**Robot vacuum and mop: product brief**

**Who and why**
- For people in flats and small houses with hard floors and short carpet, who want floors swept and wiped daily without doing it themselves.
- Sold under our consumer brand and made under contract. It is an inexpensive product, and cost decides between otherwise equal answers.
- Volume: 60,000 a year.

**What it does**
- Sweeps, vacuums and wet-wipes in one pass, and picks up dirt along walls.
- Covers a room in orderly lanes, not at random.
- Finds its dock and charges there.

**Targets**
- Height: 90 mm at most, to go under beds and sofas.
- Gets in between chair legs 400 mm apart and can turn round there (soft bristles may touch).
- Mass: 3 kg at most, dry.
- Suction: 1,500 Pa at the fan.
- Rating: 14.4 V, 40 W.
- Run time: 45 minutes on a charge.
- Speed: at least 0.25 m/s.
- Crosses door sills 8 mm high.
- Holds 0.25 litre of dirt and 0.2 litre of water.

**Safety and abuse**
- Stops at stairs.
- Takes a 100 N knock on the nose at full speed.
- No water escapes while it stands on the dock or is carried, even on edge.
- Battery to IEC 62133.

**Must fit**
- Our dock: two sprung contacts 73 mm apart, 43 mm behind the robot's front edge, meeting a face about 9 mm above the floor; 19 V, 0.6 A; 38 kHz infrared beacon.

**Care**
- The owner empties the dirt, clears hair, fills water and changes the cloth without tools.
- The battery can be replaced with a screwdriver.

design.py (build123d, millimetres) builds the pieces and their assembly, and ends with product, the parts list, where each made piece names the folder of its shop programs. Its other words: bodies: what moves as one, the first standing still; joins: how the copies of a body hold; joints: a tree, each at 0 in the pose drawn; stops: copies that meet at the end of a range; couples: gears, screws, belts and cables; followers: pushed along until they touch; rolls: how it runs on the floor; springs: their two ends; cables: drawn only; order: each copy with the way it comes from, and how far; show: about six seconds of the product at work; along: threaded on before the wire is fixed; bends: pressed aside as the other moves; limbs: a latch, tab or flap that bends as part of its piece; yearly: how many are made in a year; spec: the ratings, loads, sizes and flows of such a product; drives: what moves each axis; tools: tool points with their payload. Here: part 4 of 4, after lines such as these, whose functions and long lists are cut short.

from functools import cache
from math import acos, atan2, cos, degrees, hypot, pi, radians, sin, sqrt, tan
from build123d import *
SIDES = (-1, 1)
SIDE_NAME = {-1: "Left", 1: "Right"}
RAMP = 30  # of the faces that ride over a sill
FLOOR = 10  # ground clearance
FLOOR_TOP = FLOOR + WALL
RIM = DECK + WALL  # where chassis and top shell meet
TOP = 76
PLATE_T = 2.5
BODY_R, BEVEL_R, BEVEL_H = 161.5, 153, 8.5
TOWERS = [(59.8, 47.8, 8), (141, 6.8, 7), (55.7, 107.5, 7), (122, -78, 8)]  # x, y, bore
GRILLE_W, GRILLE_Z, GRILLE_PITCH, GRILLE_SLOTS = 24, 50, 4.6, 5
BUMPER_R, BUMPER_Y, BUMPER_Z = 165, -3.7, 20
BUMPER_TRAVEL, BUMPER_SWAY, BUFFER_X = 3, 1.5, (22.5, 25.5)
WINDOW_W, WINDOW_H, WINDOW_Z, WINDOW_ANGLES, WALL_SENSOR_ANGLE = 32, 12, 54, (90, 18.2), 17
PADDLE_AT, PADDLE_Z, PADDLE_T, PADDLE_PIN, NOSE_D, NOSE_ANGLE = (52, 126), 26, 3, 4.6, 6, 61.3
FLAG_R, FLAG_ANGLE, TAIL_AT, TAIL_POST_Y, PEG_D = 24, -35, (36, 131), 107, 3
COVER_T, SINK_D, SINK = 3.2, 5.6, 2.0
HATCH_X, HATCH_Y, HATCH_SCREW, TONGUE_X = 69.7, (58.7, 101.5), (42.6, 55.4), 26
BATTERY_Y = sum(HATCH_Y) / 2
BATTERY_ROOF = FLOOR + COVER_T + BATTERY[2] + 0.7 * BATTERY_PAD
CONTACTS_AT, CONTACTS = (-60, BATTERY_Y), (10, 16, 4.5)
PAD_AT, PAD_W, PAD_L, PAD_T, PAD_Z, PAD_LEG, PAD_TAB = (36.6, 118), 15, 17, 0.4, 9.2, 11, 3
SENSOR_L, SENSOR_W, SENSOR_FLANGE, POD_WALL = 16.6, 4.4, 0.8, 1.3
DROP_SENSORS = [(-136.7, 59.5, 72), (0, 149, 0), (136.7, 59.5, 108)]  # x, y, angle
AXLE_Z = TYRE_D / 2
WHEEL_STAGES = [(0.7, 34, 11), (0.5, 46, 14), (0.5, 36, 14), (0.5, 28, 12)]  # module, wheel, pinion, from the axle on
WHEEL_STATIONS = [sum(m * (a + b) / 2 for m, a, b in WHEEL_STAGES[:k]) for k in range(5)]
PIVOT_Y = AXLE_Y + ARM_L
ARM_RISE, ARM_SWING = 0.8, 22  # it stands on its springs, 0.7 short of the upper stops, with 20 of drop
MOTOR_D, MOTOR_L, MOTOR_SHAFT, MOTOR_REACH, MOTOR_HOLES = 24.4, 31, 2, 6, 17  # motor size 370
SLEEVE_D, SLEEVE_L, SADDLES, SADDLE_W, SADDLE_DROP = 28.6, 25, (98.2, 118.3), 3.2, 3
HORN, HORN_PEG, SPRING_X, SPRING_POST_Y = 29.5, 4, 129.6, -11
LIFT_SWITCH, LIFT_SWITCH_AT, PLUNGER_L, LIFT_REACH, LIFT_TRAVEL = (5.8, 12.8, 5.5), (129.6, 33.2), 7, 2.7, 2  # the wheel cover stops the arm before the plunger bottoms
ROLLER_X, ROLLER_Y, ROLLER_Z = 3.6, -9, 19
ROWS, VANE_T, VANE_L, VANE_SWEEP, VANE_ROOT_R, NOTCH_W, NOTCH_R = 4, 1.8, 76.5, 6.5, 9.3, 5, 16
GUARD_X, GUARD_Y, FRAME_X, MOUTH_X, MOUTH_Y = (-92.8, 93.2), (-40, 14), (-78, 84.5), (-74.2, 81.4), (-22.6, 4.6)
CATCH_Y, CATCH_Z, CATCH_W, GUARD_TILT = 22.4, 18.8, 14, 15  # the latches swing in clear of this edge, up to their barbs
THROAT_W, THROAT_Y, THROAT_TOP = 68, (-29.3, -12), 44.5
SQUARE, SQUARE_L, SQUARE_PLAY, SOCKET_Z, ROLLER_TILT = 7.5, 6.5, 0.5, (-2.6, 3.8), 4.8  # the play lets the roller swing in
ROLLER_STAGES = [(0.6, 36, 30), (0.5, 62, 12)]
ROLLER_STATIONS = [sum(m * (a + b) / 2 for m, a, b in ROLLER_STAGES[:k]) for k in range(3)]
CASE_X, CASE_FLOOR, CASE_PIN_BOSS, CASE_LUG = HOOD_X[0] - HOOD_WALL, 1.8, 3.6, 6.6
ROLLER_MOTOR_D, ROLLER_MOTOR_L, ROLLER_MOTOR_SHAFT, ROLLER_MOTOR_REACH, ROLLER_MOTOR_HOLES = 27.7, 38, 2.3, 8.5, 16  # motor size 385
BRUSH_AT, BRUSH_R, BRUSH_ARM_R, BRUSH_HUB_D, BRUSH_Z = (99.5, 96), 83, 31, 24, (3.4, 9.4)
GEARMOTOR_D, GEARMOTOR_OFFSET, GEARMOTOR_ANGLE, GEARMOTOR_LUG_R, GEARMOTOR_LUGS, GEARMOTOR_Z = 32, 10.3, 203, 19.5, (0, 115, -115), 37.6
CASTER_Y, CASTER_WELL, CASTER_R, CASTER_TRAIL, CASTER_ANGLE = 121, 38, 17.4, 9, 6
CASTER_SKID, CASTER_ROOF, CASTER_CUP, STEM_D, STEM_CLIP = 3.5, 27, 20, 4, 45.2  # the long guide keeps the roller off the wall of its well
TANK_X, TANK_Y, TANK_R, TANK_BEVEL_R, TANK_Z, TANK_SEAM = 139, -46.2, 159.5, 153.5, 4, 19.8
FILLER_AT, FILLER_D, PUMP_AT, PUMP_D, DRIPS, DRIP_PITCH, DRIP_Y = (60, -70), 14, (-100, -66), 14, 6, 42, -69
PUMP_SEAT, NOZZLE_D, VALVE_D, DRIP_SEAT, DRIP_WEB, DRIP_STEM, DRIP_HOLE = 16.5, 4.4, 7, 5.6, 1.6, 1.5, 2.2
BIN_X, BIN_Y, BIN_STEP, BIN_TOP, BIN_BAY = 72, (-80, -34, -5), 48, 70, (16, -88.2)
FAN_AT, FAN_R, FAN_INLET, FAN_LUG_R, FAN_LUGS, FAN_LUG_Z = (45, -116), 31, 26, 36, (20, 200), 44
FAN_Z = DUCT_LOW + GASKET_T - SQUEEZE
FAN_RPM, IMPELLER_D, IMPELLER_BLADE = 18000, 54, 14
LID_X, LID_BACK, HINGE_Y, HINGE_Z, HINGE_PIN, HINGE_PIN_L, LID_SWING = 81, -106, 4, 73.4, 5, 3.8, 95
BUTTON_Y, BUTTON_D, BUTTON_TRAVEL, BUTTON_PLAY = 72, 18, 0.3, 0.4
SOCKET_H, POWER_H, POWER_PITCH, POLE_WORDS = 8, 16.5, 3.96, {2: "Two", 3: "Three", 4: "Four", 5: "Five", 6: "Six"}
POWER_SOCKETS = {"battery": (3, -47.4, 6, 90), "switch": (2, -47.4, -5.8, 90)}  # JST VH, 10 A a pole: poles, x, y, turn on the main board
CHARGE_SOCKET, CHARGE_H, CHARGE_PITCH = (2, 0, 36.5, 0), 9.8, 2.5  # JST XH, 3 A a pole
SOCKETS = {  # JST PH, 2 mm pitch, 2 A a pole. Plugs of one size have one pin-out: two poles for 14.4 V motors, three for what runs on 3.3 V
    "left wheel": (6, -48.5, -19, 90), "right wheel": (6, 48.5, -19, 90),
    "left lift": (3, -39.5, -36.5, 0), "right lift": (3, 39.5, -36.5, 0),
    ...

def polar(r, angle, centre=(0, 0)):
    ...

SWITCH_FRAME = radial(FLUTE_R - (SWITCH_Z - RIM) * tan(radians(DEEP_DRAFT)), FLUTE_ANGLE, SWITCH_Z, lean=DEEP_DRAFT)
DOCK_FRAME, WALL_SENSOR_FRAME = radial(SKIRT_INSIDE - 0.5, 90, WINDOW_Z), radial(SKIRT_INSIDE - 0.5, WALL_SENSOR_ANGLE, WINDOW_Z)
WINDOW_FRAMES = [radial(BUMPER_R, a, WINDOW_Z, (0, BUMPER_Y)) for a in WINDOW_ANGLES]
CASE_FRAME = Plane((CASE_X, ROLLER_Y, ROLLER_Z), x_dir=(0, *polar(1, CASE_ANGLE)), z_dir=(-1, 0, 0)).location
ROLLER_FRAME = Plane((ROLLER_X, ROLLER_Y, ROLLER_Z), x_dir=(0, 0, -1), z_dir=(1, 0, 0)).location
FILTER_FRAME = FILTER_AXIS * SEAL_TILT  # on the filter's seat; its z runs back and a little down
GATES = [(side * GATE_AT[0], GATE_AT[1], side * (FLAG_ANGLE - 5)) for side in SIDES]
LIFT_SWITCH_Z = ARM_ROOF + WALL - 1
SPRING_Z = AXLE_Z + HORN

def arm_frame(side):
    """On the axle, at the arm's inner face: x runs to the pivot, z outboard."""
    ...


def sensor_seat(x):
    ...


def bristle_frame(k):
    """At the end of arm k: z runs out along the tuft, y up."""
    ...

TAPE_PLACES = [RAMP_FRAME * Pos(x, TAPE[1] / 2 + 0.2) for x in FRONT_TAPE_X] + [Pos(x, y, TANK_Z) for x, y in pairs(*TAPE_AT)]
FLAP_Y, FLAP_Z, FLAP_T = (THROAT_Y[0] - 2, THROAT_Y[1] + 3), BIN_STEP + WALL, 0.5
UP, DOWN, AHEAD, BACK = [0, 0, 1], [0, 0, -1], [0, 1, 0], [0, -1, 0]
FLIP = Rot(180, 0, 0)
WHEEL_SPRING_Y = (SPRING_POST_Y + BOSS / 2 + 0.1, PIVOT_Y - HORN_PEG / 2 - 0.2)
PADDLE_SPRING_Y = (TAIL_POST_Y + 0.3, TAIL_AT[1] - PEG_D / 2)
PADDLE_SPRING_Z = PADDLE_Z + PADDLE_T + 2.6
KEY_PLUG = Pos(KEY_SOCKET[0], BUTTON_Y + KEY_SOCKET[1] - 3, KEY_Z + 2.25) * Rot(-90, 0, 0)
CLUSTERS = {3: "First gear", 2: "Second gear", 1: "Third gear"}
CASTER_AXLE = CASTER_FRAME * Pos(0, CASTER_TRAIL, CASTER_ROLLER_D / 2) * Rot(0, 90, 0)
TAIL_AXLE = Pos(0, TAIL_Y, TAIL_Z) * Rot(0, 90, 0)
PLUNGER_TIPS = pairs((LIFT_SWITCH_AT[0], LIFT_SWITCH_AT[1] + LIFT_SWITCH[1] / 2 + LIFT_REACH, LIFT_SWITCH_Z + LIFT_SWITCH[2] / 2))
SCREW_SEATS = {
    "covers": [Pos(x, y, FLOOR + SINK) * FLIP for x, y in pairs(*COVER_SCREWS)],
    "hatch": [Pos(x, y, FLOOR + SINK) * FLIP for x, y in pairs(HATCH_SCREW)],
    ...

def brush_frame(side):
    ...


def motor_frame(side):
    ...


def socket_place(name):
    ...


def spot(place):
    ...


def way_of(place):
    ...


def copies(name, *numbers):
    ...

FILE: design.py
def screws(what):
    first = sum(len(SCREW_SEATS[k]) for k in list(SCREW_SEATS)[:list(SCREW_SEATS).index(what)])
    return copies("Screw", *range(first + 1, first + 1 + len(SCREW_SEATS[what])))


def put(names, way=None, travel=30, **more):
    step = {"put": [names] if isinstance(names, str) else names, **more}
    return {**step, "from": list(way), "travel": travel} if way else step


def hinge(name, on, at, axis, **more):
    return {"name": name, "type": "hinge", "on": on, "moves": name, "at": list(at), "axis": list(axis), **more}


def tapped(d, pitch, z0, z1, *centres):
    return [{"male": False, "d": d, "pitch": pitch, "from": [*c, z0], "to": [*c, z1]} for c in centres]


BLACK, GLOSS, SATIN, WHITE, GREY = "#141414 plastic", "#0b0b0d plastic", "#1f1f20 plastic", "#e9e6dc plastic", "#6c6e72 plastic"
POM, NYLON, FILLED = "acetal (POM)", "PA6", "PA6-GF30"
MADE = [
    ("ABS", BLACK, ["Chassis", "Left wheel cover", "Right wheel cover", "Battery hatch", "Top shell", "Bumper", "Bumper strip", "Wheel hub", "Roller housing",
                    "Roller core", "Drive plug", "Idle plug", "Brush hub", "Tank", "Tank lid", "Fan duct"]),
    ("ABS", GLOSS, ["Face plate", "Top lid"]), ("ABS", SATIN, ["Guard"]),
    ("PC", "clear", ["Button", "Bin", "Bin lid"]), ("PC", "#2a0d12 plastic", ["Sensor window"]),
    (FILLED, BLACK, ["Left wheel arm", "Right wheel arm", "Left arm lid", "Right arm lid", "Roller gear case", "Roller gear lid"]),
    (POM, WHITE, ["First gear", "Third gear", "Roller pinion", "Socket gear", "Left paddle", "Right paddle"]),
    (NYLON, "#d9cfae plastic", ["Wheel pinion", "Second gear", "Axle gear", "Roller cluster gear"]),
    (POM, SATIN, ["Bearing cap", "Caster body", "Caster roller", "Tail roller"]),
    ("TPE", "#2b2b2c rubber", ["Tyre", "Vanes", "Scraper"]), ("TPE", "#1a1a1a rubber", ["Brush arms"]),
    ("rubber NBR", "#303032 rubber", ["Inlet flap"]), ("silicone", "#8d9094 rubber", ["Filler plug"]),
    ("foam", "#38383a foam", ["Battery pad", "Prefilter", "Throat gasket", "Duct gasket", "Fan gasket", "Foot gasket"]), ("fabric", "#d2d2d2 fabric", ["Mop pad"]),
    ("brass C260", "nickel", ["Charging pad"]), ("stainless steel 304", "stainless steel", ["Guard wire"]),
    ("cold-heading steel C10C", "nickel", ["Axle", "Caster stem"]), ("spring steel", "zinc steel", ["Wheel spring", "Paddle spring"]),
    ("FR4", "green", ["Main board", "Key board"]),
]
WHEEL_MOTOR = "brushed DC motor 370, 12 V 3 W, 6000 rpm, with knurled shaft and two-channel Hall encoder"
DETECTOR = "detector switch 30 V 0.1 A, 2 mm stroke"
ROLLER_MOTOR = "brushed DC motor 385, 14.4 V 9 W, 8500 rpm, with knurled shaft"
GEARMOTOR = "side brush gear motor 14.4 V 1.5 W with 50:1 spur gearbox, 160 rpm"
BLOWER = f"brushless motor 14.4 V 22 W, {FAN_RPM} rpm, with driver and centrifugal fan for 1500 Pa"
BALL_BEARING = "flanged ball bearing F6701-2RS, 12 x 18 x 4, sealed"
IR_PAIR = "reflective infrared sensor module 3.3 V"
BOUGHT = {  # name, finish, material, grams
    "Battery": ("lithium-ion battery pack 4S1P 18650, 14.4 V 2600 mAh, with protection board, thermistor and three contact pads", "#1f56c4 plastic", "PVC", 200),
    "Battery contacts": ("battery connector, three sprung blades at 4 mm, 5 A", BLACK, "PBT-GF30", 2),
    "Wheel motor": (WHEEL_MOTOR, "zinc steel", "steel", 38), "Wheel motor rotor": (WHEEL_MOTOR, "steel", "steel", 19),
    "Roller motor": (ROLLER_MOTOR, "zinc steel", "steel", 50), "Roller motor rotor": (ROLLER_MOTOR, "steel", "steel", 27),
    "Brush gear motor": (GEARMOTOR, "#d8c77a plastic", "steel", 56), "Brush shaft": (GEARMOTOR, "steel", "steel", 4),
    "Fan": (BLOWER, SATIN, "PBT-GF30", 85), "Fan impeller": (BLOWER, GREY, "PBT-GF30", 30),
    "Air pump": ("micro diaphragm air pump 3.3 V 0.4 W", "zinc steel", "steel", 16),
    "Air valve": ("silicone duckbill valve 7 mm", "#c8552c rubber", "silicone", 0.3), "Pump sleeve": ("silicone tube 13 x 16, 8 long", "#8d9094 rubber", "silicone", 0.7),
    "Drip valve": ("silicone umbrella valve 7 mm, opens at 3 kPa", "#c8552c rubber", "silicone", 0.05),
    "Drop sensor": (IR_PAIR, GLOSS, "PC", 2), "Wall sensor": (IR_PAIR, GLOSS, "PC", 2),
    "Dock receiver": ("38 kHz infrared receiver module 3.3 V", GLOSS, "PC", 2),
    "Light gate": ("slotted optical sensor 3.3 V, 5 mm gap", BLACK, "PC", 1),
    "Lift switch": (DETECTOR, BLACK, "PBT-GF30", 1), "Lift switch plunger": (DETECTOR, WHITE, "PA6", 0.05),
    "Power switch": ("rocker switch KCD11, 125 V 6 A", BLACK, "PA6", 2), "Power switch rocker": ("rocker switch KCD11, 125 V 6 A", GREY, "PA6", 0.3),
    "Switch cap": ("clear splash cap for KCD11", "clear", "silicone", 0.7),
    "Start key": ("tactile switch 6 x 6 x 5", "steel", "PA6", 0.2), "Start key plunger": ("tactile switch 6 x 6 x 5", BLACK, "PA6", 0.05),
    "Inner bush": ("sintered bronze flanged bush 5x8x6", "bronze", "sintered bronze", 1.4), "Outer bush": ("sintered bronze bush 4x8x3", "bronze", "sintered bronze", 0.7),
    "Socket bearing": (BALL_BEARING, "steel", "bearing steel 100Cr6", 2.4), "Socket bearing inner ring": (BALL_BEARING, "steel", "bearing steel 100Cr6", 1),
    "Cap bush": ("sintered bronze bush 3x6x4", "bronze", "sintered bronze", 0.6),
    **{name: (f"stainless steel pin {size}, ground, one end knurled", "stainless steel", "stainless steel 304", grams)
       for name, size, grams in (("Gear pin", "2 x 10", 0.25), ("Long gear pin", "2 x 18", 0.45), ("Stub pin", "2 x 6", 0.15),
                                 ("Caster pin", "2.5 x 24", 0.9), ("Tail pin", "2 x 14", 0.35), ("Roller pin", "3 x 14", 0.8))},
    "Tuft row": ("nylon bristle filament 0.15, black, 31 tufts", "#101010 plastic", "PA6", 1.6),
    **{f"{Side} bristles": ("nylon bristle filament 0.25, grey, one tuft", "#a9a9a9 plastic", "PA6", 0.4) for Side in SIDE_NAME.values()},
    "Filter": ("pleated paper filter E11 in a foam-edged frame, 72 x 28 x 18", "#f2f0ea paper", "paper", 13),
    "Mop binding": ("polyester binding tape 12 mm, folded", "#e2e2e2 fabric", "fabric", 3),
    "Mop tab": ("woven tape 9 mm", "#77787a fabric", "fabric", 0.2),
    "Hook tape": ("hook-and-loop tape 10 mm", "#222222 fabric", "fabric", 0.3), "Loop tape": ("hook-and-loop tape 10 mm", "#d8d8d8 fabric", "fabric", 0.3),
    "Brush screw": ("slotted pan head screw ISO 1580 M3x6 with nylon locking patch", "blackened steel", "steel", 0.6),
    **{f"{word} pole plug": (f"JST PH connector, {n} poles, header and plug", WHITE, "PA6", 0.15 * n) for n, word in POLE_WORDS.items()},
    **{f"{name.title()} plug": (f"JST VH connector 10 A, {n} poles, header and plug", WHITE, "PA6", 0.7 * n) for name, (n, *_) in POWER_SOCKETS.items()},
    "Charge plug": ("JST XH connector 3 A, 2 poles, header and plug", WHITE, "PA6", 0.5),
}
STANDARD = {
    "Screw": "TAPPING 2.6x8", "Strip screw": "TAPPING 2.2x8", "Lid screw": "TAPPING 2.2x6", "Case screw": "TAPPING 2.2x12", "Paddle screw": "TAPPING 2.2x8",
    "Wheel motor screw": "ISO7045 M3x5", "Roller motor screw": "ISO7045 M2.5x5",  # both go in with threadlocker
    "Paddle washer": "ISO7089 M2.5", "Caster clip": "DIN6799 3.2", "Axle clip": "DIN6799 3.2", "Magnet": "MAGNET 6x2",
}
pieces = {name: {"folder": name.lower().replace(" ", "_"), "material": material, "finish": finish} for material, finish, names in MADE for name in names}
pieces |= {name: dict(zip(("bought", "finish", "material", "grams"), row)) for name, row in BOUGHT.items()}
pieces |= {name: {"bought": size} for name, size in STANDARD.items()}
for name in ("Screw", "Strip screw", "Lid screw"):
    pieces[name]["finish"] = "blackened steel"
for name in ("Left bristles", "Right bristles", "Tuft row", "Caster clip", "Axle clip"):
    pieces[name]["flexible"] = True
pieces["Charging pad"]["set"] = pieces["Guard wire"]["set"] = True
pieces["Wheel motor"]["threads"] = tapped(3, 0.5, 0, -4, *[(0, s * MOTOR_HOLES / 2) for s in SIDES])
pieces["Roller motor"]["threads"] = tapped(2.5, 0.45, 0, -4, *[(0, s * ROLLER_MOTOR_HOLES / 2) for s in SIDES])
pieces["Brush shaft"]["threads"] = tapped(3, 0.5, BRUSH_Z[1] - 3, BRUSH_Z[1] + 4, (0, 0))
pieces["Brush screw"]["threads"] = [{"male": True, "d": 3, "pitch": 0.5, "from": [0, 0, 0], "to": [0, 0, -6]}]

ROLLING = [-1, 0, 0]  # wheels and roller turn about this when it drives ahead
tufts, drip_valves = copies("Tuft row", *range(1, ROWS + 1)), copies("Drip valve", *range(1, DRIPS + 1))
hook_tapes, loop_tapes = (copies(name, *range(1, len(TAPE_PLACES) + 1)) for name in ("Hook tape", "Loop tape"))
plugs = [c for n, word in POLE_WORDS.items() for c in copies(f"{word} pole plug", *range(1, 1 + sum(v[0] == n for v in SOCKETS.values())))] + ["Battery plug-1", "Switch plug-1", "Charge plug-1"]
roller_at = [spot(CASE_FRAME * Pos(x, 0)) for x in ROLLER_STATIONS]

bodies = {
    "chassis": ["Chassis-1"],
    "bumper": ["Bumper-1", "Bumper strip-1", *copies("Sensor window", 1, 2), *copies("Strip screw", *range(1, 7))],
    "roller": ["Roller core-1", "Drive plug-1", "Idle plug-1", "Roller pin-1", "Socket gear-1", "Socket bearing inner ring-1", "Vanes-1", *tufts],  # the socket gear stays in its case when the roller comes out
    "roller cluster": ["Roller cluster gear-1"], "roller rotor": ["Roller motor rotor-1", "Roller pinion-1"],
    "caster": ["Caster body-1", "Caster stem-1", "Caster clip-1", "Caster pin-1"], "caster roller": ["Caster roller-1"], "tail roller": ["Tail roller-1"],
    "fan": ["Fan impeller-1"], "lid": ["Top lid-1", *copies("Magnet", 1, 2)], "button": ["Button-1", "Start key plunger-1"], "rocker": ["Power switch rocker-1"],
}

joints = [
    # A glancing knock also moves the bumper up to 1.5 sideways in its slots, and then turns one paddle only
    {"name": "bumper", "type": "slide", "on": "chassis", "moves": "bumper", "at": [0, BUMPER_R + BUMPER_Y, WINDOW_Z], "axis": BACK, "range": [0, BUMPER_TRAVEL]},
    hinge("roller", "chassis", roller_at[0], ROLLING), hinge("roller cluster", "chassis", roller_at[1], ROLLING), hinge("roller rotor", "chassis", roller_at[2], ROLLING),
    hinge("caster", "chassis", (0, CASTER_Y, CASTER_ROOF), UP), hinge("caster roller", "caster", spot(CASTER_AXLE), way_of(CASTER_AXLE * FLIP)),
    hinge("tail roller", "chassis", spot(TAIL_AXLE), ROLLING), hinge("fan", "chassis", (*FAN_AT, FAN_Z + 20), UP),
    hinge("lid", "chassis", (0, HINGE_Y, HINGE_Z), ROLLING, range=[0, LID_SWING], holds_by="hand"),  # two pairs of magnets hold it shut
    {"name": "button", "type": "slide", "on": "chassis", "moves": "button", "at": [0, BUTTON_Y, TOP], "axis": DOWN, "range": [-BUTTON_PLAY, BUTTON_TRAVEL], "holds_by": ["Start key plunger-1", "Start key-1"]},
    hinge("rocker", "chassis", spot(SWITCH_FRAME * Pos(0, 0, 1)), way_of(SWITCH_FRAME * Rot(-90, 0, 0)), range=[0, 14], holds_by=["Power switch rocker-1", "Power switch-1"]),
]
joins = [
    *[[c, "Chassis-1", "glue"] for c in (*copies("Drop sensor", 1, 2, 3), *copies("Light gate", 1, 2), *copies("Lift switch", 1, 2), "Battery contacts-1")],  # hot melt, which peels for a repair
    *[[c, "Top shell-1", "glue"] for c in ("Dock receiver-1", "Wall sensor-1", *copies("Magnet", 3, 4))], *[[c, "Top lid-1", "glue"] for c in copies("Magnet", 1, 2)],
    ["Pump sleeve-1", "Chassis-1", "press"], ["Air pump-1", "Pump sleeve-1", "press"],  # the sleeve is drawn half stretched
    *[[c, "Chassis-1", "stake"] for c in copies("Charging pad", 1, 2)], ["Battery pad-1", "Chassis-1", "glue"],
    ["Power switch-1", "Top shell-1", "press"], ["Switch cap-1", "Power switch-1", "press"],  # the switch snaps in by its own wings
    ["Face plate-1", "Top shell-1", "glue"],  # by double-sided tape
    *[[c, "Bumper-1", "glue"] for c in copies("Sensor window", 1, 2)],
    *[[c, "Main board-1", "solder"] for c in plugs], ["Four pole plug-2", "Key board-1", "solder"], ["Start key-1", "Key board-1", "solder"],
    ["Roller pinion-1", "Roller motor rotor-1", "press"], ["Gear pin-5", "Roller gear case-1", "press"], ["Stub pin-1", "Roller gear lid-1", "press"],
    ["Socket bearing-1", "Roller gear case-1", "press"], ["Socket gear-1", "Socket bearing inner ring-1", "press"], ["Vanes-1", "Roller core-1", "overmould"],
    *[[c, "Roller core-1", "glue"] for c in ("Drive plug-1", "Idle plug-1")], *[[c, "Roller core-1", "press"] for c in tufts],  # a staple anchors each tuft
    ["Roller pin-1", "Idle plug-1", "press"], ["Cap bush-1", "Bearing cap-1", "press"],
    ["Guard-1", "Chassis-1", "snap"], *[[c, "Guard-1", "stake"] for c in copies("Guard wire", 1, 2)], ["Scraper-1", "Guard-1", "press"],
    ["Caster stem-1", "Caster body-1", "press"], ["Caster pin-1", "Caster body-1", "press"], ["Caster clip-1", "Caster stem-1", "snap"],
    ["Tank lid-1", "Tank-1", "weld"],  # ultrasonic; the ridge that melts isn't drawn
    ["Tank lid-1", "Chassis-1", "snap"],  # two detents, which let go at a pull of about 30 N
    *[[c, "Tank lid-1", "press"] for c in ("Filler plug-1", "Air valve-1")], *[[c, "Tank-1", "press"] for c in ("Tail pin-1", *drip_valves)],
    *[[c, "Tank-1", "glue"] for c in hook_tapes], *[[c, "Mop pad-1", "sew"] for c in (*loop_tapes, "Mop binding-1")], *[[c, "Mop binding-1", "sew"] for c in copies("Mop tab", 1, 2)],
    ["Bin-1", "Chassis-1", "rests"], ["Bin lid-1", "Bin-1", "snap"], ["Filter-1", "Bin-1", "press"], ["Prefilter-1", "Filter-1", "press"], ["Inlet flap-1", "Bin-1", "glue"],
    ["Throat gasket-1", "Roller housing-1", "glue"], ["Duct gasket-1", "Fan duct-1", "glue"], ["Fan gasket-1", "Fan duct-1", "glue"], ["Foot gasket-1", "Chassis-1", "glue"],
]
couples = [
    {"follows": "roller cluster", "drive": "roller", "ratio": -ROLLER_STAGES[0][1] / ROLLER_STAGES[0][2], "between": ["Roller cluster gear-1", "Socket gear-1"]},
    {"follows": "roller rotor", "drive": "roller cluster", "ratio": -ROLLER_STAGES[1][1] / ROLLER_STAGES[1][2], "between": ["Roller pinion-1", "Roller cluster gear-1"]},
]
drives = [
    {"joint": "roller", "by": ["Roller motor-1", "Roller motor rotor-1"], "rated": 0.05, "peak": 0.2, "speed": 1300 * 6},
    {"joint": "fan", "by": ["Fan-1", "Fan impeller-1"], "rated": 0.01, "peak": 0.02, "speed": FAN_RPM * 6},
]
stops = [{"joint": "bumper", "at": at, "between": ["Bumper-1", "Top shell-1"]} for at in (0, BUMPER_TRAVEL)]
stops += [{"joint": "lid", "at": 0, "between": ["Top lid-1", "Top shell-1"]}, {"joint": "lid", "at": LID_SWING, "between": ["Top lid-1", "Top shell-1"]},
          {"joint": "button", "at": -BUTTON_PLAY, "between": ["Button-1", "Top shell-1"]}, {"joint": "button", "at": BUTTON_TRAVEL, "between": ["Start key plunger-1", "Start key-1"]}]
followers, springs, modules, side_brushes = [], [], [], []

for n, side in enumerate(SIDES, 1):
    Side, side_name, out, inward = SIDE_NAME[side], SIDE_NAME[side].lower(), [side, 0, 0], [-side, 0, 0]
    arm, lid, paddle = f"{Side} wheel arm-1", f"{Side} arm lid-1", f"{Side} paddle-1"
    pins, lid_screws = [f"Long gear pin-{n}", *copies("Gear pin", 2 * n - 1, 2 * n)], copies("Lid screw", *range(3 * n - 2, 3 * n + 1))
    bristles = copies(f"{Side} bristles", 1, 2, 3)
    motor_screws, motor = copies("Wheel motor screw", 2 * n - 1, 2 * n), [f"Wheel motor-{n}", f"Wheel motor rotor-{n}"]
    train = [(f"{side_name} {name}", f"{piece}-{n}") for name, piece in (("wheel", "Axle gear"), *[(CLUSTERS[k].lower(), CLUSTERS[k]) for k in (1, 2, 3)], ("rotor", "Wheel pinion"))]
    bodies |= {name: [copy] for name, copy in train}
    bodies[f"{side_name} wheel"] += [f"Axle-{n}", f"Axle clip-{n}", f"Wheel hub-{n}", f"Tyre-{n}"]
    bodies[f"{side_name} rotor"] += [motor[1]]
    bodies[f"{side_name} arm"] = [arm, lid, motor[0], f"Inner bush-{n}", f"Outer bush-{n}", *pins, *lid_screws, *motor_screws]
    bodies[f"{side_name} brush"] = [f"Brush shaft-{n}", f"Brush hub-{n}", f"Brush arms-{n}", f"Brush screw-{n}", *bristles]
    bodies[f"{side_name} paddle"], bodies[f"{side_name} lift switch"] = [paddle], [f"Lift switch plunger-{n}"]
    joints += [hinge(f"{side_name} arm", "chassis", (side * sum(SADDLES) / 2, PIVOT_Y, AXLE_Z), (1, 0, 0), range=[-ARM_RISE, ARM_SWING], lifted=True),
               *[hinge(name, f"{side_name} arm", spot(arm_frame(side) * Pos(x, 0, 4)), ROLLING) for (name, _), x in zip(train, WHEEL_STATIONS)],
               hinge(f"{side_name} brush", "chassis", (side * BRUSH_AT[0], BRUSH_AT[1], FLOOR + 5), (0, 0, side)),
               hinge(f"{side_name} paddle", "chassis", (side * PADDLE_AT[0], PADDLE_AT[1], PADDLE_Z + 1), (0, 0, -side), range=[0, 11]),
               {"name": f"{side_name} lift switch", "type": "slide", "on": "chassis", "moves": f"{side_name} lift switch", "axis": BACK, "range": [0, LIFT_TRAVEL],
                "at": list(PLUNGER_TIPS[n - 1])}]  # only an arm that hangs presses the plunger in
    couples += [{"follows": b[0], "drive": a[0], "ratio": -wheel / pinion, "between": [b[1], a[1]]} for a, b, (_, wheel, pinion) in zip(train, train[1:], WHEEL_STAGES)]
    drives += [{"joint": f"{side_name} wheel", "by": motor, "rated": 0.2, "peak": 0.4, "speed": 88 * 6},
               {"joint": f"{side_name} brush", "by": [f"Brush gear motor-{n}", f"Brush shaft-{n}"], "rated": 0.04, "peak": 0.12, "speed": 160 * 6}]
    stops += [{"joint": f"{side_name} arm", "at": -ARM_RISE, "between": [arm, "Chassis-1"]}, {"joint": f"{side_name} arm", "at": ARM_SWING, "between": [arm, f"{Side} wheel cover-1"]}]
    followers += [{"joint": f"{side_name} paddle", "between": [paddle, "Bumper-1"], "toward": -1}, {"joint": f"{side_name} lift switch", "between": [f"Lift switch plunger-{n}", arm], "toward": -1}]
    springs += [{"copy": f"Wheel spring-{n}", "from": ["chassis", [side * SPRING_X, WHEEL_SPRING_Y[0], SPRING_Z]], "to": [f"{side_name} arm", [side * SPRING_X, WHEEL_SPRING_Y[1], SPRING_Z]]},
                {"copy": f"Paddle spring-{n}", "from": ["chassis", [side * TAIL_AT[0], PADDLE_SPRING_Y[0], PADDLE_SPRING_Z]], "to": [f"{side_name} paddle", [side * TAIL_AT[0], PADDLE_SPRING_Y[1], PADDLE_SPRING_Z]]}]
    joins += [*[[c, arm, "press"] for c in (*pins, f"Inner bush-{n}")], [f"Outer bush-{n}", lid, "press"], [f"Wheel pinion-{n}", motor[1], "press"],
              [f"Axle-{n}", f"Wheel hub-{n}", "press"], [f"Axle clip-{n}", f"Axle-{n}", "snap"], [f"Tyre-{n}", f"Wheel hub-{n}", "overmould"],
              [f"Brush arms-{n}", f"Brush hub-{n}", "overmould"], *[[c, f"Brush arms-{n}", "press"] for c in bristles]]  # a staple anchors each tuft
    modules += [{"group": f"{side_name} wheel module", "steps": [
        put(arm), put(f"Inner bush-{n}", inward, 12), put(pins, out, 15), put(motor, inward, 40), put(motor_screws, out, 10), put(f"Wheel pinion-{n}", out, 10),
        {"group": f"{side_name} road wheel", "steps": [put(f"Wheel hub-{n}"), put(f"Tyre-{n}", inward, 20), put(f"Axle-{n}", inward, 35)]}, put(f"@{side_name} road wheel", inward, 40),
        put(f"Axle gear-{n}", out, 20), put(f"Axle clip-{n}", path=[[0, -6, 0], [15 * side, 0, 0]]), put([f"First gear-{n}", f"Third gear-{n}"], out, 20), put(f"Second gear-{n}", out, 15),
        {"group": f"{side_name} lid unit", "steps": [put(lid), put(f"Outer bush-{n}", inward, 12)]}, put(f"@{side_name} lid unit", out, 15),
        put(lid_screws, out, 15)]}, put(f"@{side_name} wheel module", path=[[0, 0, -35], [-2.1 * side, 0, 0], [0, 0, -35]])]
    side_brushes += [{"group": f"{side_name} side brush", "steps": [put(f"Brush hub-{n}"), put(f"Brush arms-{n}", DOWN, 10),
                     *[put(c, way_of(brush_frame(side) * bristle_frame(k)), 12) for k, c in enumerate(bristles)]]}, put(f"@{side_name} side brush", DOWN, 15)]

LEFTWARD, RIGHTWARD = [-1, 0, 0], [1, 0, 0]
order = [
    put("Chassis-1"), put(copies("Charging pad", 1, 2), DOWN, 12), put(copies("Drop sensor", 1, 2, 3), UP, 70), put("Battery contacts-1", DOWN, 35), put("Battery pad-1", DOWN, 35),
    {"group": "caster unit", "steps": [put("Caster body-1"), put("Caster stem-1", DOWN, 50), put("Caster roller-1", DOWN, 25), put("Caster pin-1", way_of(CASTER_AXLE), 35)]},
    put("@caster unit", DOWN, 45), put("Caster clip-1", way_of(CASTER_AXLE * FLIP), 10),
    *modules, put(["Left wheel cover-1", "Right wheel cover-1"], DOWN, 25), put(screws("covers"), DOWN, 15),
    *[put([f"Lift switch-{n}", f"Lift switch plunger-{n}"], UP, 30) for n in (1, 2)], put(copies("Wheel spring", 1, 2), UP, 20), put(screws("springs"), UP, 15),
    {"group": "roller unit", "steps": [
        put("Roller gear case-1"), put("Gear pin-5", LEFTWARD, 15), put(["Socket bearing-1", "Socket bearing inner ring-1"], LEFTWARD, 12), put(["Roller motor-1", "Roller motor rotor-1"], RIGHTWARD, 15),
        put(copies("Roller motor screw", 1, 2), LEFTWARD, 10), put("Roller pinion-1", LEFTWARD, 12), put("Socket gear-1", LEFTWARD, 15), put("Roller cluster gear-1", LEFTWARD, 15),
        {"group": "case lid", "steps": [put("Roller gear lid-1"), put("Stub pin-1", RIGHTWARD, 10)]},
        put("@case lid", LEFTWARD, 15), put("Lid screw-7", LEFTWARD, 12), put("Roller housing-1", RIGHTWARD, 60), put(copies("Case screw", 1, 2), LEFTWARD, 18), put("Throat gasket-1", UP, 10)]},
    put("@roller unit", UP, 75), put(screws("housing"), UP, 60),
    *[put([f"Brush gear motor-{n}", f"Brush shaft-{n}"], UP, 60) for n in (1, 2)], put(screws("gearmotors"), UP, 30),
    put(copies("Light gate", 1, 2), UP, 50), put(["Left paddle-1", "Right paddle-1"], UP, 50), put(copies("Paddle washer", 1, 2), UP, 30),
    put(copies("Paddle screw", 1, 2), UP, 35), put(copies("Paddle spring", 1, 2), UP, 30), put("Foot gasket-1", UP, 50),
    {"group": "duct unit", "steps": [put("Fan duct-1"), put("Duct gasket-1", way_of(FILTER_FRAME * FLIP), 10), put("Fan gasket-1", UP, 35)]}, put("@duct unit", UP, 50), put(screws("duct"), UP, 40),
    put(["Fan-1", "Fan impeller-1"], UP, 40), put(screws("fan"), UP, 30), put("Pump sleeve-1", UP, 20), put("Air pump-1", UP, 40),
    {"group": "controller", "steps": [put("Main board-1"), put(plugs, UP, 12)]}, put("@controller", UP, 35), put(screws("board"), UP, 25),  # all leads are plugged in now
    {"group": "top", "steps": [
        put("Top shell-1"), put(copies("Magnet", 3, 4), UP, 8), put("Button-1", DOWN, 60),
        {"group": "keys", "steps": [put("Key board-1"), put(["Start key-1", "Start key plunger-1"], UP, 8), put("Four pole plug-2", UP, 8)]}, put("@keys", DOWN, 50), put(screws("keys"), DOWN, 45),
        {"group": "switch", "steps": [put(["Power switch-1", "Power switch rocker-1"]), put("Switch cap-1", way_of(SWITCH_FRAME), 10)]}, put("@switch", way_of(SWITCH_FRAME), 25),
        put("Dock receiver-1", BACK, 12), put("Wall sensor-1", way_of(WALL_SENSOR_FRAME * FLIP), 12)]},
    put("@top", UP, 60), put(screws("top"), DOWN, 65),
    {"group": "bumper unit", "steps": [put("Bumper-1"), *[put(f"Sensor window-{n}", way_of(f * FLIP), 10) for n, f in enumerate(WINDOW_FRAMES, 1)]]},
    put("@bumper unit", UP, 65), put("Bumper strip-1", DOWN, 25), put(copies("Strip screw", *range(1, 7)), DOWN, 20),
    {"group": "dust bin", "steps": [put("Bin-1"), put("Inlet flap-1", UP, 30), {"group": "filters", "steps": [put("Filter-1"), put("Prefilter-1", AHEAD, 8)]},
                                    put("@filters", BACK, 25), put("Bin lid-1", UP, 28)]},
    put("@dust bin", UP, 60), {"group": "lid unit", "steps": [put("Top lid-1"), put(copies("Magnet", 1, 2), DOWN, 8)]}, put("@lid unit", UP, 15), put("Face plate-1", UP, 12),
    put("Battery-1", DOWN, 30),
    put("Battery hatch-1", turn={"at": [0, HATCH_Y[1] + 0.8, FLOOR + COVER_T], "axis": RIGHTWARD, "angle": 9}, path=[[0, -4, -0.7], [0, 0, -15]]), put(screws("hatch"), DOWN, 15),
    {"group": "roller brush", "steps": [
        put("Roller core-1"), put("Vanes-1", in_place="poured"),  # moulded over it
        *[put(c, way_of(ROLLER_FRAME * Rot(0, 0, (k + 0.5) * 360 / ROWS) * Rot(0, 90, 0)), 20) for k, c in enumerate(tufts)],
        put("Drive plug-1", LEFTWARD, 12), put("Idle plug-1", RIGHTWARD, 12), put("Roller pin-1", RIGHTWARD, 18),
        {"group": "cap", "steps": [put("Bearing cap-1"), put("Cap bush-1", LEFTWARD, 8)]}, put("@cap", RIGHTWARD, 10)]},
    put("@roller brush", turn={"at": [CASE_X, ROLLER_Y, ROLLER_Z], "axis": AHEAD, "angle": ROLLER_TILT}, path=[[SQUARE_L, 0, -SQUARE_L * tan(radians(ROLLER_TILT))], [0, 0, -45]]),
    {"group": "guard unit", "steps": [put("Guard-1"), put(copies("Guard wire", 1, 2), DOWN, 10), put("Scraper-1", DOWN, 10)]},
    put("@guard unit", turn={"at": [0, GUARD_Y[0], FLOOR + 0.5], "axis": LEFTWARD, "angle": GUARD_TILT}, path=[[0, 0.5, 0], [0, 0, -30]]),  # tabs first
    *side_brushes, put(copies("Brush screw", 1, 2), DOWN, 12),
    {"group": "mop unit", "steps": [
        put("Tank-1"), put(drip_valves, DOWN, 8), put("Tank lid-1", UP, 10), put(["Filler plug-1", "Air valve-1"], UP, 12), put("Tail roller-1", DOWN, 12), put("Tail pin-1", RIGHTWARD, 16), put(hook_tapes, DOWN, 12),
        {"group": "mop", "steps": [put("Mop pad-1"), put("Mop binding-1", UP, 16), put(loop_tapes, UP, 12), put(copies("Mop tab", 1, 2), [0, cos(radians(RAMP)), sin(radians(RAMP))], 8)]}, put("@mop", DOWN, 20)]},
    put("@mop unit", DOWN, 40),
]

RED, BLUE, BLACK_LEAD, GREY_LEAD = "#c0281e plastic", "#2a4fb0 plastic", "#161616 plastic", "#b9bbbe plastic"


def lead(d, finish, corners, socket, pin=0.0, starts_on="chassis"):
    """A cable from a terminal, round these corners, and down into its plug on the main board."""
    plug = (socket_place(socket) * Pos(pin, 0, SOCKET_H if socket in SOCKETS else POWER_H if socket in POWER_SOCKETS else CHARGE_H)).position
    path = [*map(Vector, corners), Vector(plug.X, plug.Y, corners[-1][2]), plug]
    ways = [(b - a).normalized() for a, b in zip(path, path[1:])]
    stations = [(path[0], ways[0])]
    for corner, before, after in zip(path[1:], ways, ways[1:]):
        reach = 3.4 * d * tan(radians(before.get_angle(after)) / 2)
        stations += [(corner - before * reach, before), (corner + after * reach, after)] if reach > 1 else [(corner, (before + after).normalized())]
    stations.append((plug, ways[-1]))
    return {"d": d, "finish": finish, "through": [["chassis" if k else starts_on, [round(v, 2) for v in at], [round(v, 3) for v in way]] for k, (at, way) in enumerate(stations)]}


def off(frame, terminal, way, length):
    """A terminal, and the first corner of its lead."""
    return [tuple((frame * Pos(Vector(terminal) + Vector(way) * k)).position) for k in (0, length)]


def twin(d, ends, corners, socket, pitch=1.0, middle=0.0):
    """A red and a blue lead, one over the other."""
    return [lead(d, finish, [*end, *[(x, y, z + way * (d / 2 + 0.2)) for x, y, z in corners]], socket, middle + way * pitch) for way, finish, end in zip(SIDES, (RED, BLUE), ends)]


def wheel_lead(side, d, finish, terminal, pin):
    """The two motor leads run inboard past the tower before they turn to their poles; the front one passes under the encoder's."""
    name = SIDE_NAME[side].lower()
    start, top = off(motor_frame(side), (terminal, 10.4, -MOTOR_L - 3.3), AHEAD, 15.6 if side * terminal > 0 else 18.2)
    past = [(side * (TOWERS[0][0] - 3), *top[1:])] if terminal else []
    return lead(d, finish, [start, top, *past], f"{name} wheel", pin, f"{name} arm")


# Rails. Battery: 14.4 V, 2.9 A (5.4 A with all drives at their peak), by AWG 20 leads and 10 A plugs through a 5 A fuse and the rocker switch, which cuts every drive.
# Logic: 3.3 V, 0.5 A, from a TPS5430 on the main board.
# Charge: 19 V, 0.6 A from the two pads to a CN3704, which by itself trickles a flat pack, charges at 0.5 A to 16.8 V and stops, also with the rocker off.
#   wheel motors: a DRV8870 bridge each, pulsed down to 12 V and limited to 0.65 A; their encoders go to digital inputs by four cores in the same plug
#   roller motor (0.6 A), side brush motors (0.1 A), air pump (3.3 V, 0.12 A, in short pulses): a low-side AO3400A and a diode each; a shunt under each brush's switch tells of a jam
#   the two side brush motors are alike and turn opposite ways: the leads change places at the left one's terminals
#   fan (1.5 A): its own driver, with two power leads and a pair for speed command and speed signal
#   drop and wall sensors: analogue inputs; light gates, dock receiver, lift switches and start key: digital inputs
#   battery: two power leads from its sprung contacts, and its thermistor's to the charger. There are no brakes: the bridges short the wheel motors.
cables = [
    *[lead(d, finish, [(CONTACTS_AT[0], BATTERY_Y + pin, z) for z in (BATTERY_ROOF + CONTACTS[2], 67.4)], "battery", pin)
      for d, finish, pin in ((1.8, RED, -POWER_PITCH), (1.7, GREY_LEAD, 0), (1.8, BLACK_LEAD, POWER_PITCH))],
    *twin(1.8, [[*off(SWITCH_FRAME, (-3 * s, 0, -17), DOWN, 6.4), (-129, 3 * s - 31.5, 55 + 2 * s), (-122, -47, 63 + 1.5 * s)] for s in SIDES], [(-87, -47, 65), (-93, -4, 64.6), (-92, 40, 65), (-76, 67, 68.6)], "switch", POWER_PITCH / 2),
    *twin(1.2, [off(CASE_FRAME * Pos(ROLLER_STATIONS[2], 0), (s * (ROLLER_MOTOR_D / 2 - 3), 0, -ROLLER_MOTOR_L - 3.5), DOWN, 9) for s in SIDES], [(-21, 27, 61)], "roller"),
    *twin(1.0, [off(Pos(*PUMP_AT, RIM), (4 * s, 0, 37), UP, 5.4 + 0.7 * s) for s in (1, -1)][::-1], [(-82, -56, 66), (-86.4, -28, 65.4), (-86.4, 22, 65.6), (-62, 32, 66), (-42, 31, 64)], "pump", 2),
    *[lead(1.3, finish, [*off(Pos(*FAN_AT, FAN_Z), (6, 17.5, 21.6 + 1.6 * k), RIGHTWARD, 36), *[(x, y, 62 + 1.7 * k) for x, y in ((87, 14), (72, 25), (42, 25))]], "fan", pin)
      for k, finish, pin in ((-1, GREY_LEAD, 1), (0, BLACK_LEAD, -2), (1, RED, -4))],
    *[lead(1.2, finish, [*off(KEY_PLUG, (2 * way, 0, SOCKET_H), UP, 7 + 1.4 * way), (2 * way - 14, 98 + 1.4 * way, 65 + way)], "keys", -2 * way) for way, finish in zip(SIDES, (GREY_LEAD, RED))],
    lead(1.6, GREY_LEAD, [*off(DOCK_FRAME, (0, 0, -5), DOWN, 8), (10, 124, 60)], "dock"),
    lead(1.6, GREY_LEAD, [*off(WALL_SENSOR_FRAME, (SENSOR_L / 2 + SENSOR_FLANGE, 0, -5), RIGHTWARD, 10), (118, 68, 59), (100, 64, 66), (74, 40, 66)], "wall"),
]
for (x, y, _), socket in zip(DROP_SENSORS, ("left drop", "nose drop", "right drop")):
    foot = polar(hypot(x, y) - 1.2, degrees(atan2(y, x)) + 2.5 * (x == 0))
    onward = {"left drop": [(-124, 75, 48), (-108, 72, 58), (-84, 70, 62), (-57, 56, 63.5)], "nose drop": [(-10, 126, 60)], "right drop": [(124, 75, 48), (108, 72, 57), (74, 72, 60)]}
    cables.append(lead(1.6, GREY_LEAD, [(*foot, sensor_seat(x) + 6.4), (*foot, 34), *onward[socket]], socket))
for s, gate in zip(SIDES, GATES):
    name, across = SIDE_NAME[s].lower(), lambda *corners: [(s * x, y, z) for x, y, z in corners]
    gearmotor = Pos(s * BRUSH_AT[0], BRUSH_AT[1]) * Rot(0, 0, 90 + s * (GEARMOTOR_ANGLE - 90))
    switch = Pos(s * LIFT_SWITCH_AT[0], LIFT_SWITCH_AT[1], LIFT_SWITCH_Z)
    cables += [
        *[wheel_lead(s, *core) for core in ((1.2, RED, -2.2, -5), (2, GREY_LEAD, 0, 2), (1.2, BLUE, 2.2, -3))],
        *twin(1.0, [off(gearmotor, (GEARMOTOR_OFFSET, 10 * way * s, GEARMOTOR_Z + 22), UP, 5) for way in SIDES], across((68, 93, 63)), f"{name} brush"),
        *twin(0.9, [off(switch, (way, -8.75, 4.3), BACK, 6) for way in SIDES], across((136, 18, 57), (135.5, 28, 67.8), (122, 39, 67.8), (98, 39, 67.8), (76, 35, 59), (55, 34, 59)), f"{name} lift", -s, 1),
        lead(1.6, GREY_LEAD, [*off(Pos(*gate[:2], FLOOR_TOP) * Rot(0, 0, gate[2]), (4.5 * s, 0, 11), UP, 14), *across((65, 117, 60), (46, 118, 60))], f"{name} gate"),
        lead(1.2, RED if s < 0 else BLACK_LEAD, across(*[(PAD_AT[0] - 4.7, PAD_AT[1] + 7, z) for z in (FLOOR_TOP + 0.1 + PAD_T, 44)], (22, 124, 65), (4, 120, 65)), "pads", s * CHARGE_PITCH / 2),
    ]

product = {
    "name": "Robot vacuum and mop",
    "yearly": 60000,
    "pieces": pieces, "bodies": bodies, "joins": joins, "joints": joints, "stops": stops, "couples": couples, "followers": followers, "springs": springs, "drives": drives,
    "limbs": [{"name": "inlet flap", "of": "Inlet flap-1", "box": [[-40, FLAP_Y[0] - 1, FLAP_Z - 1], [50, THROAT_Y[1] + 0.5, FLAP_Z + 2]], "at": [ROLLER_X, THROAT_Y[1] + 0.5, FLAP_Z + FLAP_T], "axis": ROLLING, "range": [0, 50]}],
    "bends": [["Right bristles-3", "Tyre-2"]],
    "rolls": {"along": AHEAD, "wheels": [["left wheel", "Tyre-1"], ["right wheel", "Tyre-2"]]},
    "tools": [{"on": "Bin-1", "at": [0, -57, BIN_STEP], "payload_kg": 0.15}, {"on": "Tank-1", "at": [0, -95, 13], "payload_kg": 0.3}],
    "cables": cables, "order": order,
    "show": [
        {"move": {"button": BUTTON_TRAVEL}, "seconds": 0.3},
        {"move": {"button": 0, "roll": 260, "roller": 2160, "left brush": 1080, "right brush": 1080, "fan": 3600, "caster": 174, "caster roller": 1500}, "seconds": 3, "steady": True},
        {"move": {"bumper": BUMPER_TRAVEL}, "seconds": 0.3},
        {"move": {"bumper": 0, "roll": 140, "roller": 3240, "left brush": 1440, "right brush": 1440, "fan": 5400, "caster": 0}, "seconds": 1.4, "steady": True},
        {"move": {"lid": LID_SWING}, "seconds": 1}, {"move": {"lid": 0}, "seconds": 0.8},
    ],
    "spec": {"size": [None, None, TOP + PLATE_T], "grams": 2700, "volts": 14.4, "watts": 40,
             "loads": [{"on": "Bumper-1", "newtons": 100, "way": BACK, "at": [0, BUMPER_R + BUMPER_Y, 35]}],  # a knock at full speed
             "flows": [{"of": "air", "bar": 0.015, "in": [ROLLER_X, THROAT_Y[0] + 5, THROAT_TOP - 3], "out": [0, 2 - BODY_R, GRILLE_Z], "open": {"inlet flap": 50}},
                       {"of": "water", "bar": 0.04, "in": [*FILLER_AT, TANK_SEAM - 7], "out": [DRIP_PITCH / 2 + DRIP_HOLE, DRIP_Y, DRIP_SEAT + DRIP_WEB / 2], "bore": 1}]},
}
